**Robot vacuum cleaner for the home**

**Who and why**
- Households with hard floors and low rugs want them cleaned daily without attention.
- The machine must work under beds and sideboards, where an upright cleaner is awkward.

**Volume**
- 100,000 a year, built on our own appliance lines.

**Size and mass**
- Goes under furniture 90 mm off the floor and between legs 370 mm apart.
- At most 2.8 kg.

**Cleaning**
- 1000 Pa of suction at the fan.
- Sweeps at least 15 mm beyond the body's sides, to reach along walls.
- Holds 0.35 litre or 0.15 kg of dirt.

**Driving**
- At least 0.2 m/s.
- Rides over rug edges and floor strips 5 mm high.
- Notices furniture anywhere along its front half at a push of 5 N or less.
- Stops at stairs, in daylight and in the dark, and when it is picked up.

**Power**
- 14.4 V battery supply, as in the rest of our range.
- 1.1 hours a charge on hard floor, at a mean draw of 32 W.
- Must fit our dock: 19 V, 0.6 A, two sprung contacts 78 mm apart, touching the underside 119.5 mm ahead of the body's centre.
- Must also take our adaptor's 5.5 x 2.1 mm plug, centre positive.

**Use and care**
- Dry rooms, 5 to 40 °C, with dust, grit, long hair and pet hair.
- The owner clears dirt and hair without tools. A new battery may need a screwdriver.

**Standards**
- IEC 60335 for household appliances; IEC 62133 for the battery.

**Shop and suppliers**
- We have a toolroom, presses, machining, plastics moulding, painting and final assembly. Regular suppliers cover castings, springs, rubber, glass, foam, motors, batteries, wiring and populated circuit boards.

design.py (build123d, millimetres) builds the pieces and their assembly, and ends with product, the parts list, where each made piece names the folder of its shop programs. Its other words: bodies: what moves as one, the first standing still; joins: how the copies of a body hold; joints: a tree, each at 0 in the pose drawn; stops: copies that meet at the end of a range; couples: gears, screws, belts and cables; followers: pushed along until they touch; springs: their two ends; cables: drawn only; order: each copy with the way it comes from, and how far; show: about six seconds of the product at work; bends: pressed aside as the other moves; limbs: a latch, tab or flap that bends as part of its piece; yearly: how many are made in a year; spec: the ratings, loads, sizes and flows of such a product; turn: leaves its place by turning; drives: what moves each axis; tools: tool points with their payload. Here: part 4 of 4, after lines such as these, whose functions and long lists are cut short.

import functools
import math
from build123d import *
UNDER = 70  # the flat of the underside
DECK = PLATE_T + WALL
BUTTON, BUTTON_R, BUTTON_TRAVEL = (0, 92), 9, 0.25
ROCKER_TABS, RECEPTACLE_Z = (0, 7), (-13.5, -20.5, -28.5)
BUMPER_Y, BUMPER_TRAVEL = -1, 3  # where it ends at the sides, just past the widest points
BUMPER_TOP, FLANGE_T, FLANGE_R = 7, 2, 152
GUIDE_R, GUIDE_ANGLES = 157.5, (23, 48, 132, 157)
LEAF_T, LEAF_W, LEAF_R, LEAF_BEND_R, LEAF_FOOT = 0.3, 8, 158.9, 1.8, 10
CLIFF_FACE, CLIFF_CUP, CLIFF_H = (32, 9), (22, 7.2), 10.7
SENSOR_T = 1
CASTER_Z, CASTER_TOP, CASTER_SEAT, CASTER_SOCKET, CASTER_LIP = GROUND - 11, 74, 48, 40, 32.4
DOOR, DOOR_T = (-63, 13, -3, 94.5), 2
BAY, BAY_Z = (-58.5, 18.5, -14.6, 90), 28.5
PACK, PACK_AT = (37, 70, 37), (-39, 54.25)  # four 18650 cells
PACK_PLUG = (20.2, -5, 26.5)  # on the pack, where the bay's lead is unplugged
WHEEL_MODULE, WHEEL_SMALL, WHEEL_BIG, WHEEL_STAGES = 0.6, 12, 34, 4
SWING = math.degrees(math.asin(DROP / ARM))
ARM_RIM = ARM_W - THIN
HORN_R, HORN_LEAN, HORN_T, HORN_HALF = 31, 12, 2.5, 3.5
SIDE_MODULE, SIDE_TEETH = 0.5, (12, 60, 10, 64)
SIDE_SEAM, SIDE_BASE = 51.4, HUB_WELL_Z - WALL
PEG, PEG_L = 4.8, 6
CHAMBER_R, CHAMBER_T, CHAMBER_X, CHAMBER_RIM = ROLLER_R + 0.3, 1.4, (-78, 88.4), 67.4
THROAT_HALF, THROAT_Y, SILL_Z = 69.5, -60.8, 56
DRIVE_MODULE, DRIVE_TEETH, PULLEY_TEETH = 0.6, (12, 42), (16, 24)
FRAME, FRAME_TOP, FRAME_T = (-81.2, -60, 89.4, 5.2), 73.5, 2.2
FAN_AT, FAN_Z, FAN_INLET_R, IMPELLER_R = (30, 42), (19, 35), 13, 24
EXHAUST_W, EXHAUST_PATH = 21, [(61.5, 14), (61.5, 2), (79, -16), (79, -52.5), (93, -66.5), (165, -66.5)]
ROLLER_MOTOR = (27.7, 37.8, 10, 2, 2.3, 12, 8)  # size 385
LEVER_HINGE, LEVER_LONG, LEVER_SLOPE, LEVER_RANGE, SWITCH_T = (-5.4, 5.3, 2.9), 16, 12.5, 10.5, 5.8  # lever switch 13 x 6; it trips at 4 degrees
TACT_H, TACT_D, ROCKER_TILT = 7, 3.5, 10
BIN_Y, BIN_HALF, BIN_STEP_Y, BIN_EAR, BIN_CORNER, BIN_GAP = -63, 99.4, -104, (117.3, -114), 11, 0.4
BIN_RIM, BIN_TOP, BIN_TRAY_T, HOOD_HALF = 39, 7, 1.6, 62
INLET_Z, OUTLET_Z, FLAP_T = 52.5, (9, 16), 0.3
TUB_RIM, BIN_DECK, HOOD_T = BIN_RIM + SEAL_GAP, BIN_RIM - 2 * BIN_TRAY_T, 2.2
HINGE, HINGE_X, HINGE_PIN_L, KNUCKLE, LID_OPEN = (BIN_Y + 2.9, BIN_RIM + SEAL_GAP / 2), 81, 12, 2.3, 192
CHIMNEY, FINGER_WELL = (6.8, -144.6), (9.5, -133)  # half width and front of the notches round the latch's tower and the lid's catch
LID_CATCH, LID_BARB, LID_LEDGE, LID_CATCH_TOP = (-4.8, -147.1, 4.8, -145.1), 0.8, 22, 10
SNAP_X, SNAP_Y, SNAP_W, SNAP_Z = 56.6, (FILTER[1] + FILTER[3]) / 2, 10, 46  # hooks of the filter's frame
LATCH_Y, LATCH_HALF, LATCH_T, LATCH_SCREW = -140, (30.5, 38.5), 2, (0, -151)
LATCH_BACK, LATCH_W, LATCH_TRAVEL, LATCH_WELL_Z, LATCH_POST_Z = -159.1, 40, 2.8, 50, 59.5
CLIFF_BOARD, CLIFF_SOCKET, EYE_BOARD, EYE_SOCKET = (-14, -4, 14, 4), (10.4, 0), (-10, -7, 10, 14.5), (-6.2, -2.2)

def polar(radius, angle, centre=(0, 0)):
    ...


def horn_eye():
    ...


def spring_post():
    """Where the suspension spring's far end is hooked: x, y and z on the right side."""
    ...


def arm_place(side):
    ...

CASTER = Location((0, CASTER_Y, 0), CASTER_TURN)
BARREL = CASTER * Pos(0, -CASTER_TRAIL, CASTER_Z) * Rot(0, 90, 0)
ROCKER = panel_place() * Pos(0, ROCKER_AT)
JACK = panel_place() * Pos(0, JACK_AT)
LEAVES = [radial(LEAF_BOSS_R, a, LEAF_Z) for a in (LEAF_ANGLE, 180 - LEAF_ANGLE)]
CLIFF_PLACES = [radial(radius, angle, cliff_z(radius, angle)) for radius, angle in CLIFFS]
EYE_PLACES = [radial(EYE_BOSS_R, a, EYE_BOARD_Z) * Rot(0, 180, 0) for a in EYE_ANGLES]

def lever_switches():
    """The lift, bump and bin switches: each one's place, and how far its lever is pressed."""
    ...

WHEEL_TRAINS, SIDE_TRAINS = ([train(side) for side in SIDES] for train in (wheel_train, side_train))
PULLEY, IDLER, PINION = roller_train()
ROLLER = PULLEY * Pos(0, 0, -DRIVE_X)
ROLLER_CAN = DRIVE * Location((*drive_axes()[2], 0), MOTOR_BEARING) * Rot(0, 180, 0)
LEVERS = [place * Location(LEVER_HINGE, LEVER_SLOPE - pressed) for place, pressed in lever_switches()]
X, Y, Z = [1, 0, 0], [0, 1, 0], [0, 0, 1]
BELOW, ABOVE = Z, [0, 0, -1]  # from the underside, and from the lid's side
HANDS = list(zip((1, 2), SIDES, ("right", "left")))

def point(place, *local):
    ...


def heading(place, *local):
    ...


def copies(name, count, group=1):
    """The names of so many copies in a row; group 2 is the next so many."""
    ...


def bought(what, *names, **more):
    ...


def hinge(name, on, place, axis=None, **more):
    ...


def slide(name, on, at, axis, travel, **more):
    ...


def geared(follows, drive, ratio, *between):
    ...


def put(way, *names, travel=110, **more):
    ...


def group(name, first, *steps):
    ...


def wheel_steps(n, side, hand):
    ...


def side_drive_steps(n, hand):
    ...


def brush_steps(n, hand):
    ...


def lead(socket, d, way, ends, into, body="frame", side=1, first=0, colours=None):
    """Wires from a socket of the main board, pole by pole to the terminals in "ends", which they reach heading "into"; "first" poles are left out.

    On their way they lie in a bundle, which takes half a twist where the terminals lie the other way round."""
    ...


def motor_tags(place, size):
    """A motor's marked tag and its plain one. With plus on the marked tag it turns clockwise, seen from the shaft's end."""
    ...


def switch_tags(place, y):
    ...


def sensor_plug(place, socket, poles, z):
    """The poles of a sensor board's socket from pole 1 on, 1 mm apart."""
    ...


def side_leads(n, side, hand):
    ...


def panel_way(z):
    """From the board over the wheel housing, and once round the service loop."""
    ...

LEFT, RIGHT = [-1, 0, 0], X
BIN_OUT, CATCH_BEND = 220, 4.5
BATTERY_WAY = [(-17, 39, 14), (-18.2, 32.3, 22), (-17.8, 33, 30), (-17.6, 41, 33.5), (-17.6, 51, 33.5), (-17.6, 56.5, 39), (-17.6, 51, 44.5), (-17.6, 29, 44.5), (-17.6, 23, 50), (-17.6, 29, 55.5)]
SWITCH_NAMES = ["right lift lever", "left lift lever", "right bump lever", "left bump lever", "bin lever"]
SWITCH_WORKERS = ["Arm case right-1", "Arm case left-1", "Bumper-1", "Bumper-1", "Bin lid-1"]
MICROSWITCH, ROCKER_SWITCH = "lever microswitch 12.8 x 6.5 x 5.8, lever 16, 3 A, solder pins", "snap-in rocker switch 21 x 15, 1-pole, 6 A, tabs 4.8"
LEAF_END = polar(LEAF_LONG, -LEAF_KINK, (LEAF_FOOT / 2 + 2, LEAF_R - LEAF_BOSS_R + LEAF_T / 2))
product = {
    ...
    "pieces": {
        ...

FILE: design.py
        **bought(MICROSWITCH, "Lever switch", material="pbt", finish="black plastic", grams=0.5),
        **bought(MICROSWITCH, "Switch lever", material="stainless steel 301", finish="stainless steel", grams=0.1),
        **bought(ROCKER_SWITCH, "Main switch", material="pa66", finish="black plastic", grams=2.8),
        **bought(ROCKER_SWITCH, "Rocker", material="pa66", finish="black plastic", grams=0.9),
        **bought("tactile switch 6 x 6 x 7, surface mount, 1.6 N", "Start switch", "Start plunger", material="pa66", finish="black plastic", grams=0.1),
        **bought("pleated paper filter cartridge 104 x 56 x 10, class E10", "Pleated filter", material="paper", finish="white paper", grams=8),
        **bought("tuft of nylon bristles 4 x 71, fused to a head at its root", "Tuft", material="nylon", finish="#121218 plastic", grams=0.28, flexible=True),
        **bought("strip brush of nylon bristles, 10 high, cut to 149", "Bristle row", material="nylon", finish="#1c1416 plastic", grams=3),
    },
    "bodies": {
        "frame": ["Chassis-1"],
        **{f"{hand} arm": [f"Arm case {hand}-1", f"Arm lid {hand}-1", f"Wheel motor-{n}", f"Axle bush-{n}", f"Lid bush-{n}", *copies("Wheel motor screw", 2, n), *copies("Gear pin", 3, n), *copies("Arm screw", 3, n)] for n, _, hand in HANDS},
        **{f"{hand} wheel": [f"{part}-{n}" for part in ("Axle", "Wheel gear", "Wheel hub", "Tyre")] for n, _, hand in HANDS},
        **{f"{hand} stage {k + 1}": [name] for n, _, hand in HANDS for k, name in enumerate(copies("Wheel cluster", 3, n))},
        **{f"{hand} stage 0": [f"Wheel rotor-{n}", f"Wheel pinion-{n}"] for n, _, hand in HANDS},
        **{f"{hand} brush": [f"Side gear-{n}", f"Brush core-{n}", f"Brush arms-{n}", *copies("Tuft", 3, n)] for n, _, hand in HANDS},
        **{f"{hand} brush cluster": [f"Side cluster-{n}"] for n, _, hand in HANDS},
        **{f"{hand} brush rotor": [f"Side rotor-{n}", f"Side pinion-{n}"] for n, _, hand in HANDS},
        "roller": ["Roller core-1", "Roller pulley-1", "Roller plug-1", "Roller pin-1", "Drive bearing inner-1", "Cap bearing inner-1", *copies("Roller blade", 2), *copies("Bristle row", 2)],
        "roller idler": ["Roller idler-1"],
        "roller rotor": ["Roller rotor-1", "Roller pinion-1"],
        "fan": ["Impeller-1"],
        "caster": ["Caster carrier-1", "Caster pin-1"],
        "caster barrel": ["Caster barrel-1"],
        "bumper": ["Bumper-1", "Bumper window-1"],
        "bin": ["Bin-1", "Bin gasket-1", *copies("Hinge pin", 2), "Latch spring-1", "Latch washer-1", "Latch screw-1"],
        "bin lid": [f"{name}-1" for name in ("Bin lid", "Filter tray", "Filter gasket", "Pleated filter", "Foam filter", "Mesh filter", "Filter frame", "Inlet flap")],
        "latch": ["Bin latch-1"],
        "button": ["Button-1", "Start plunger-1"],
        "rocker": ["Rocker-1"],
        **{name: [f"Switch lever-{k + 1}"] for k, name in enumerate(SWITCH_NAMES)},
    },
    "joins": [
        ["Plate bed-1", "Top shell-1", "glue"],
        ["Faceplate-1", "Plate bed-1", "glue"],
        ["Main switch-1", "Top shell-1", "snap"],
        ["Bumper window-1", "Bumper-1", "glue"],
        ["Battery pad-1", "Battery door-1", "glue"],
        ["Start switch-1", "Main board-1", "solder"],
        ["Button-1", "Start plunger-1", "press"],
        *[[name, "Main switch-1", "press"] for name in copies("Receptacle", 2)],
        *[[f"Cliff window-{k}", f"Cliff holder-{k}", "glue"] for k in (1, 2, 3)],
        *[[name, "Bin-1", "press"] for name in copies("Hinge pin", 2)],
        *[[name, "Chassis-1", "stake"] for name in copies("Charging pad", 2)],
        *[[f"Lever switch-{k + 1}", name, "press"] for k, name in enumerate(("Wheel housing right-1", "Wheel housing left-1", "Chassis-1", "Chassis-1", "Roller housing-1"))],  # on pegs, and kept there by the top shell
        ["Caster pin-1", "Caster carrier-1", "press"],  # the well's wall keeps it in
        ["Caster stem-1", "Chassis-1", "snap"],  # the caster pulls out by hand for cleaning
        ["Caster clip-1", "Caster stem-1", "snap"],
        *[[f"Axle bush-{n}", f"Arm case {hand}-1", "press"] for n, _, hand in HANDS],
        *[[f"Lid bush-{n}", f"Arm lid {hand}-1", "press"] for n, _, hand in HANDS],
        *[[f"{a}-{n}", f"{b}-{n}", how] for n in (1, 2) for a, b, how in (
            ("Wheel pinion", "Wheel rotor", "glue"), ("Wheel gear", "Axle", "press"), ("Wheel hub", "Axle", "press"), ("Tyre", "Wheel hub", "overmould"),
            ("Side pinion", "Side rotor", "press"), ("Brush core", "Side gear", "snap"), ("Brush arms", "Brush core", "overmould"),
        )],
        *[[f"Brush arms-{n}", name, "overmould"] for n in (1, 2) for name in copies("Tuft", 3, n)],
        *[[f"{a}-1", f"{b}-1", how] for a, b, how in (
            ("Roller pinion", "Roller rotor", "press"), ("Drive bearing outer", "Drive case", "press"), ("Drive bearing inner", "Roller pulley", "press"),
            ("Roller plug", "Roller core", "glue"), ("Roller pin", "Roller plug", "press"), ("Cap bearing inner", "Roller pin", "press"), ("Cap bearing outer", "Roller cap", "press"),
            ("Roller frame", "Chassis", "snap"), ("Suction lid", "Suction duct", "weld"), ("Exhaust lid", "Exhaust duct", "weld"), ("Duct sleeve", "Blower", "press"),
            ("Fan gasket", "Suction duct", "glue"), ("Outlet gasket", "Suction duct", "glue"), ("Inlet gasket", "Roller housing", "glue"), ("Inlet ramp", "Roller housing", "glue"),
            ("Bin gasket", "Bin", "glue"), ("Filter tray", "Bin lid", "weld"), ("Filter gasket", "Filter tray", "glue"), ("Filter frame", "Filter tray", "snap"), ("Inlet flap", "Filter tray", "glue"),
        )],
        *[[name, "Roller core-1", "glue"] for name in copies("Roller blade", 2) + copies("Bristle row", 2)],
        *[[name, "Blower-1", "snap"] for name in copies("Fan grommet", 3)],
    ],
    "joints": [
        *[hinge(f"{hand} arm", "frame", arm_place(side), X, range=[0, round(SWING, 1)]) for _, side, hand in HANDS],
        *[hinge(f"{hand} wheel", f"{hand} arm", WHEEL_TRAINS[n - 1][-1], X) for n, _, hand in HANDS],
        *[hinge(f"{hand} stage {k}", f"{hand} arm", WHEEL_TRAINS[n - 1][k], X) for n, _, hand in HANDS for k in range(WHEEL_STAGES)],
        *[hinge(f"{hand} brush{part}", "frame", place) for n, _, hand in HANDS for part, place in zip(("", " cluster", " rotor"), (SIDE_TRAINS[n - 1][0] * Pos(0, 0, SIDE_BASE), *SIDE_TRAINS[n - 1][1:]))],
        *[hinge(name, "frame", place) for name, place in (("roller", ROLLER), ("roller idler", IDLER), ("roller rotor", PINION), ("fan", Pos(*FAN_AT, FAN_Z[1])))],
        hinge("caster", "frame", CASTER * Pos(0, 0, CASTER_SEAT)),
        hinge("caster barrel", "caster", BARREL),
        slide("bumper", "frame", [0, GUIDE_R, BUMPER_TOP], [0, -1, 0], BUMPER_TRAVEL),
        slide("bin", "frame", [0, BIN_Y, BIN_RIM], [0, -1, 0], BIN_OUT, comes_out=True, after={"latch": LATCH_TRAVEL}),
        slide("latch", "bin", [*LATCH_SCREW, LATCH_POST_Z], Z, LATCH_TRAVEL),
        hinge("bin lid", "bin", Pos(0, *HINGE), X, range=[0, LID_OPEN], after={"latch": LATCH_TRAVEL, "bin": BIN_OUT, "lid catch": CATCH_BEND}, holds_by=["Bin-1", "Bin lid-1"], lifted=True),
        slide("button", "frame", [*BUTTON, DECK], Z, BUTTON_TRAVEL),
        hinge("rocker", "frame", ROCKER * Pos(0, 0, 1), heading(ROCKER, 0, -1, 0), range=[0, 2 * ROCKER_TILT]),
        *[hinge(name, "frame", place, heading(place, 0, 0, -1), range=[-pressed, LEVER_RANGE - pressed]) for name, place, (_, pressed) in zip(SWITCH_NAMES, LEVERS, lever_switches())],
    ],
    "limbs": [{"name": "lid catch", "of": "Bin-1", "box": [[LID_CATCH[0] - 0.3, LID_CATCH[1] - 0.3, LID_CATCH_TOP - 1], [LID_CATCH[2] + 0.3, CHIMNEY[1] + 1.5, TUB_RIM - 2]], "at": [0, LID_CATCH[1] + 1, TUB_RIM - 2], "axis": LEFT, "range": [0, CATCH_BEND]}],
    "stops": [
        {"joint": "bin lid", "at": LID_OPEN, "between": ["Bin lid-1", "Bin-1"]},
        *[{"joint": f"{hand} arm", "at": end, "between": [f"Arm case {hand}-1", f"Wheel {part} {hand}-1"]} for _, _, hand in HANDS for end, part in ((0, "cover"), (round(SWING, 1), "housing"))],
        *[{"joint": "bumper", "at": end, "between": ["Bumper-1", "Chassis-1"]} for end in (0, BUMPER_TRAVEL)],
        {"joint": "latch", "at": 0, "between": ["Bin latch-1", "Bin-1"]},
        {"joint": "latch", "at": LATCH_TRAVEL, "between": ["Bin latch-1", "Latch washer-1"]},
    ],
    "couples": [
        *[geared(f"{hand} stage {k}", f"{hand} stage {k + 1}" if k < 3 else f"{hand} wheel", -WHEEL_BIG / WHEEL_SMALL, *(f"Wheel pinion-{n}", *copies("Wheel cluster", 3, n), f"Wheel gear-{n}")[k : k + 2]) for n, _, hand in HANDS for k in (3, 2, 1, 0)],
        *[geared(f"{hand} brush cluster", f"{hand} brush", -SIDE_TEETH[3] / SIDE_TEETH[2], f"Side cluster-{n}", f"Side gear-{n}") for n, _, hand in HANDS],
        *[geared(f"{hand} brush rotor", f"{hand} brush cluster", -SIDE_TEETH[1] / SIDE_TEETH[0], f"Side pinion-{n}", f"Side cluster-{n}") for n, _, hand in HANDS],
        {"follows": "roller idler", "drive": "roller", "between": ["Roller idler-1", "Roller pulley-1"], "belt": "Belt-1"},
        geared("roller rotor", "roller idler", -DRIVE_TEETH[1] / DRIVE_TEETH[0], "Roller pinion-1", "Roller idler-1"),
    ],
    "followers": [{"joint": name, "between": [f"Switch lever-{k + 1}", worker], "toward": -1} for k, (name, worker) in enumerate(zip(SWITCH_NAMES, SWITCH_WORKERS))],
    "bends": [[name, f"{part}-{n}"] for n in (1, 2) for name in copies("Tuft", 3, n) for part in ("Tyre", "Wheel hub")],
    "springs": [
        *[{"copy": f"Suspension spring-{n}", "from": ["frame", [side * spring_post()[0], *spring_post()[1:]]], "to": [f"{hand} arm", point(arm_place(side), horn_eye()[0], side * horn_eye()[1], ARM_RIM - HORN_T / 2)]} for n, side, hand in HANDS],
        *[{"copy": f"Bumper spring {hand}-1", "from": ["frame", point(LEAVES[n - 1])], "to": ["bumper", point(LEAVES[n - 1], side * LEAF_END[0], LEAF_END[1], LEAF_W)]} for n, side, hand in HANDS],
        {"copy": "Latch spring-1", "from": ["latch", [*LATCH_SCREW, LATCH_WELL_Z + 1.4]], "to": ["bin", [*LATCH_SCREW, LATCH_POST_Z]]},
    ],
    # The 12 V motors are pulsed down from the battery. Torques are at the joint: the wheels' peak is set by the bridges' limit, the roller's by its cut-off.
    "drives": [
        *[{"joint": f"{hand} wheel", "by": [f"Wheel motor-{n}", f"Wheel rotor-{n}"], "rated": 0.15, "peak": 0.35, "speed": 480} for n, _, hand in HANDS],
        *[{"joint": f"{hand} brush", "by": [f"Side motor-{n}", f"Side rotor-{n}"], "rated": 0.03, "peak": 0.12, "speed": 960} for n, _, hand in HANDS],
        {"joint": "roller", "by": ["Roller motor-1", "Roller rotor-1"], "rated": 0.035, "peak": 0.12, "speed": 7800},
        {"joint": "fan", "by": ["Blower-1", "Impeller-1"], "rated": 0.008, "peak": 0.016, "speed": 96000},
    ],
    "tools": [{"on": "Bin-1", "at": [0, SNAP_Y, INLET_Z], "payload_kg": 0.15}],
    # Rails
    #   Battery, 14.4 V (16.8 V full), 4 A: pack with protection and thermistor, 4 A fuse, main switch, motors' plane. The main switch cuts every drive.
    #   Logic, 3.3 V, 0.4 A: step-down converter from the motors' plane or the charger's input, each behind a diode; it feeds controller, encoders and receivers and, through a switch, the infrared lamps.
    #   Charge, 19 V, 0.6 A: pads or socket, each behind a diode, then a charge controller (0.6 A, 16.8 V within 1%, with the pack's thermistor) onto the battery's side of the main switch.
    # Loads and inputs, each on the socket and lead of its name
    #   Wheels: a bridge each, 0.2 A rated and limited to 0.5 A; two motor wires and four for the Hall encoder. The bridges brake by shorting.
    #   Side brushes: a low-side switch and a shunt each, 0.15 A rated, 0.6 A stalled, cut off at 0.3 A for a second.
    #   Roller: a low-side switch and a shunt, 0.8 A rated, cut off at 2 A at once and at 1 A for ten seconds.
    #   Fan: 1.4 A from the motors' plane, with a speed input, held low until the controller runs, and a speed signal for its own driver.
    #   Cliff and eye sensors: analogue inputs, read with the lamps lit and dark, so that daylight cancels; no difference counts as a drop. One input for each dock receiver.
    #   Lift, bump and bin switches: inputs that stop the drives.
    "cables": [
        *lead("battery", 1.6, BATTERY_WAY, [point(Pos(*PACK_AT, BAY_Z) * Pos(*PACK_PLUG), 0.8, -7, z) for z in (-2, 0.5, 3)], Y),  # its loop lets the pack be plugged in outside the bay
        *lead("side panel", 1.6, [*panel_way(8.6), (-88, -58, 30), (-98, -58.5, 33.5)], [point(ROCKER, x, 0, RECEPTACLE_Z[2]) for x in ROCKER_TABS], heading(ROCKER), first=2, colours=("white", "red")),
        *lead("side panel", 1.3, [(x + 1, y + 2, z - 1) for x, y, z in panel_way(7.6)] + [(-84, -54, 20), (-90, -48, 19), (-104, -49, 19), (-120, -52, 20), (-129, -50, 25)], [point(JACK, 0, y, -13) for y in (-2.5, 0)], [-0.7, -0.2, 0.7], colours=("black", "yellow")),  # the sleeve is ground, the centre pin plus
        *lead("roller motor", 1.3, [(-41, 22, 11), (-35, -3, 11)], motor_tags(ROLLER_CAN, ROLLER_MOTOR)[::-1], [-0.7, -0.7, 0.3]),  # plus on the plain tag sweeps toward the bin
        *lead("bin switch", 0.9, [(-32, 14, 18), (-33.5, -24, 28), (-46, -41, 30)], switch_tags(lever_switches()[4][0], -5), [0, -1, 0]),
        *lead("fan", 1.1, [(71, 38, 13.5), (77, 33, 24), (72, 35, 39)], [(FAN_AT[0] + 15, FAN_AT[1], FAN_Z[1] + 12.5 - 1.5 * k) for k in range(4)], LEFT, colours=("red", "black", "blue", "yellow")),
        *lead("front eye", 0.8, [(6.5, 137, 22)], sensor_plug(EYE_PLACES[1], EYE_SOCKET, 5, SENSOR_T), Z),
        *lead("front cliff", 0.8, [(-3, 143, 18), (13, 148, 32), (13, 149, 46)], sensor_plug(CLIFF_PLACES[0], CLIFF_SOCKET, 4, -CLIFF_H - SENSOR_T), Z),
        *[cable for hand in HANDS for cable in side_leads(*hand)],
    ],
    # Tyres and brush arms are moulded over their cores
    "order": [
        {"put": ["Chassis-1"]},
        put(BELOW, *copies("Charging pad", 2)),
        *[group(f"cliff {k}", [f"Cliff holder-{k}"], put(BELOW, f"Cliff window-{k}")) for k in (1, 2, 3)],
        *[put(BELOW, f"@cliff {k}") for k in (1, 2, 3)],
        put(ABOVE, *copies("Cliff board", 3)),
        put(ABOVE, *copies("Cliff screw", 3)),
        group("caster unit", ["Caster carrier-1"], put(BELOW, "Caster stem-1"), put(heading(CASTER, -1, 0, 0), "Caster clip-1", travel=30), put(BELOW, "Caster barrel-1"), put(heading(BARREL), "Caster pin-1")),
        put(BELOW, "@caster unit"),
        *[step for n, _, hand in HANDS for step in side_drive_steps(n, hand)],
        *[step for hand in HANDS for step in wheel_steps(*hand)],
        group("pulley and belt", ["Roller pulley-1", "Roller idler-1"], put(LEFT, "Belt-1")),
        group(
            "roller drive", ["Drive case-1"],
            put(LEFT, "Drive bearing outer-1", "Drive bearing inner-1"),
            put(RIGHT, "Roller motor-1", "Roller rotor-1"),
            put(LEFT, *copies("Roller motor screw", 2)),
            *[put(LEFT, name) for name in ("Roller pinion-1", "Idler pin-1", "@pulley and belt", "Drive lid-1")],
            put(LEFT, *copies("Drive lid screw", 3)),
        ),
        group("roller module", ["Roller housing-1"], put(BELOW, "Inlet ramp-1"), put(LEFT, "@roller drive"), put(ABOVE, "Lever switch-5", "Switch lever-5"), put([0, -1, 0], "Inlet gasket-1")),
        put(ABOVE, "@roller module"),
        put(ABOVE, *copies("Roller housing screw", 5)),
        put(BELOW, "Drive well screw-1"),
        group("exhaust", ["Exhaust duct-1"], put(ABOVE, "Exhaust lid-1")),
        group("fan unit", ["Blower-1", "Impeller-1"], put(ABOVE, *copies("Fan grommet", 3)), put(ABOVE, *copies("Fan spacer", 3)), put([0, -1, 0], "Duct sleeve-1"), put([0, -1, 0], "@exhaust")),
        put(ABOVE, "@fan unit"),
        put(ABOVE, *copies("Fan washer", 3)),
        put(ABOVE, *copies("Fan screw", 3), *copies("Exhaust screw", 2)),
        group("suction", ["Suction duct-1"], put(ABOVE, "Suction lid-1"), put(BELOW, "Fan gasket-1"), put([0, -1, 0], "Outlet gasket-1")),
        put(ABOVE, "@suction"),
        put(ABOVE, *copies("Suction screw", 2)),
        put(ABOVE, "Bumper spring right-1", "Bumper spring left-1"),
        put(ABOVE, *copies("Leaf screw", 2)),
        put(ABOVE, *copies("Eye board", 3)),
        put(ABOVE, *copies("Eye screw", 3)),
        *[put(ABOVE, f"Lever switch-{k}", f"Switch lever-{k}") for k in (3, 4)],
        group("controller", ["Main board-1"], put(ABOVE, "Start switch-1", "Start plunger-1"), put(ABOVE, "Button-1")),
        put(ABOVE, "@controller"),
        put(ABOVE, *copies("Board screw", 3)),
        group("bumper unit", ["Bumper-1"], put(Y, "Bumper window-1")),
        {"put": ["@bumper unit"], "path": [[0, 0, -6], [0, 150, 0]]},  # from the front against its leaves, then down over the pins
        group(
            "lid", ["Top shell-1"],
            put(ABOVE, "Plate bed-1"),
            put(ABOVE, "Faceplate-1"),
            put(heading(ROCKER), "Main switch-1", "Rocker-1"),
            put(heading(ROCKER, 0, 0, -1), *copies("Receptacle", 2), travel=30),
            put(heading(JACK), "Charging socket-1"),
            put(heading(JACK, 0, 0, -1), "Socket nut-1", travel=30),
        ),
        put(ABOVE, "@lid"),
        put(BELOW, *copies("Shell screw", 6)),
        put(BELOW, "Battery-1"),
        group("door", ["Battery door-1"], put(ABOVE, "Battery pad-1")),
        {"put": ["@door"], "turn": {"at": [DOOR[0], 0, UNDER], "axis": Y, "angle": -10}, "path": [[4, 0, 0.7], [0, 0, 60]]},
        put(BELOW, *copies("Door screw", 2)),
        group("end cap", ["Roller cap-1"], put(LEFT, "Cap bearing outer-1", "Cap bearing inner-1")),
        group(
            "roller unit", ["Roller core-1"],
            *[put(heading(ROLLER, *polar(1, turn), 0), name) for turn, name in zip((0, 180, 90, 270), copies("Roller blade", 2) + copies("Bristle row", 2))],
            *[put(RIGHT, name) for name in ("Roller plug-1", "Roller pin-1", "@end cap")],
        ),
        {"put": ["@roller unit"], "path": [[PEG_L, 0, 0], [0, 0, 60]]},
        group("guard", ["Roller frame-1"], put(ABOVE, "Scraper-1"), put(ABOVE, "Clamp bar-1"), put(BELOW, *copies("Scraper screw", 4))),
        {"put": ["@guard"], "turn": {"at": [0, FRAME[1], CHAMBER_RIM], "axis": X, "angle": 20}, "path": [[0, 4, 1.5], [0, 0, 60]]},
        group(
            "filter lid", ["Bin lid-1"],
            put(BELOW, "Filter tray-1"),
            put(Y, "Inlet flap-1"),
            *[put(BELOW, f"{name}-1") for name in ("Filter gasket", "Pleated filter", "Foam filter", "Mesh filter", "Filter frame")],
        ),
        group("bin unit", ["Bin-1"], put(ABOVE, "Bin gasket-1"), put(ABOVE, "@filter lid"), put(RIGHT, "Hinge pin-1", travel=40), put(LEFT, "Hinge pin-2", travel=40)),
        put([0, -1, 0], "@bin unit", travel=130),
        *[put(BELOW, name) for name in ("Bin latch-1", "Latch spring-1", "Latch washer-1", "Latch screw-1")],
        *[step for n, _, hand in HANDS for step in brush_steps(n, hand)],
    ],
    "show": [
        {"move": {"right arm": 25, "left arm": 25}, "seconds": 0.8},
        {"move": {"right wheel": 540, "left wheel": 540, "right brush": 1080, "left brush": -1080, "roller": 2160, "fan": -3600, "caster barrel": 1500}, "seconds": 2.5, "steady": True},
        {"move": {"bumper": BUMPER_TRAVEL}, "seconds": 0.3},
        {"move": {"bumper": 0, "right wheel": 360, "left wheel": 720, "caster": 90, "right brush": 1440, "left brush": -1440, "roller": 2880, "fan": -5040}, "seconds": 1.2},
        {"move": {"latch": LATCH_TRAVEL}, "seconds": 0.3},
        {"move": {"bin": 80}, "seconds": 0.9},
    ],
    "spec": {
        "grams": 2500, "volts": 14.4, "watts": 32, "run_hours": 1.1,
        "flows": [{"of": "air", "bar": 0.01, "in": [0, THROAT_Y + 8, BIN_RIM + 7], "out": [140, EXHAUST_PATH[-1][1], sum(FAN_Z) / 2], "bore": 6}],
    },
}
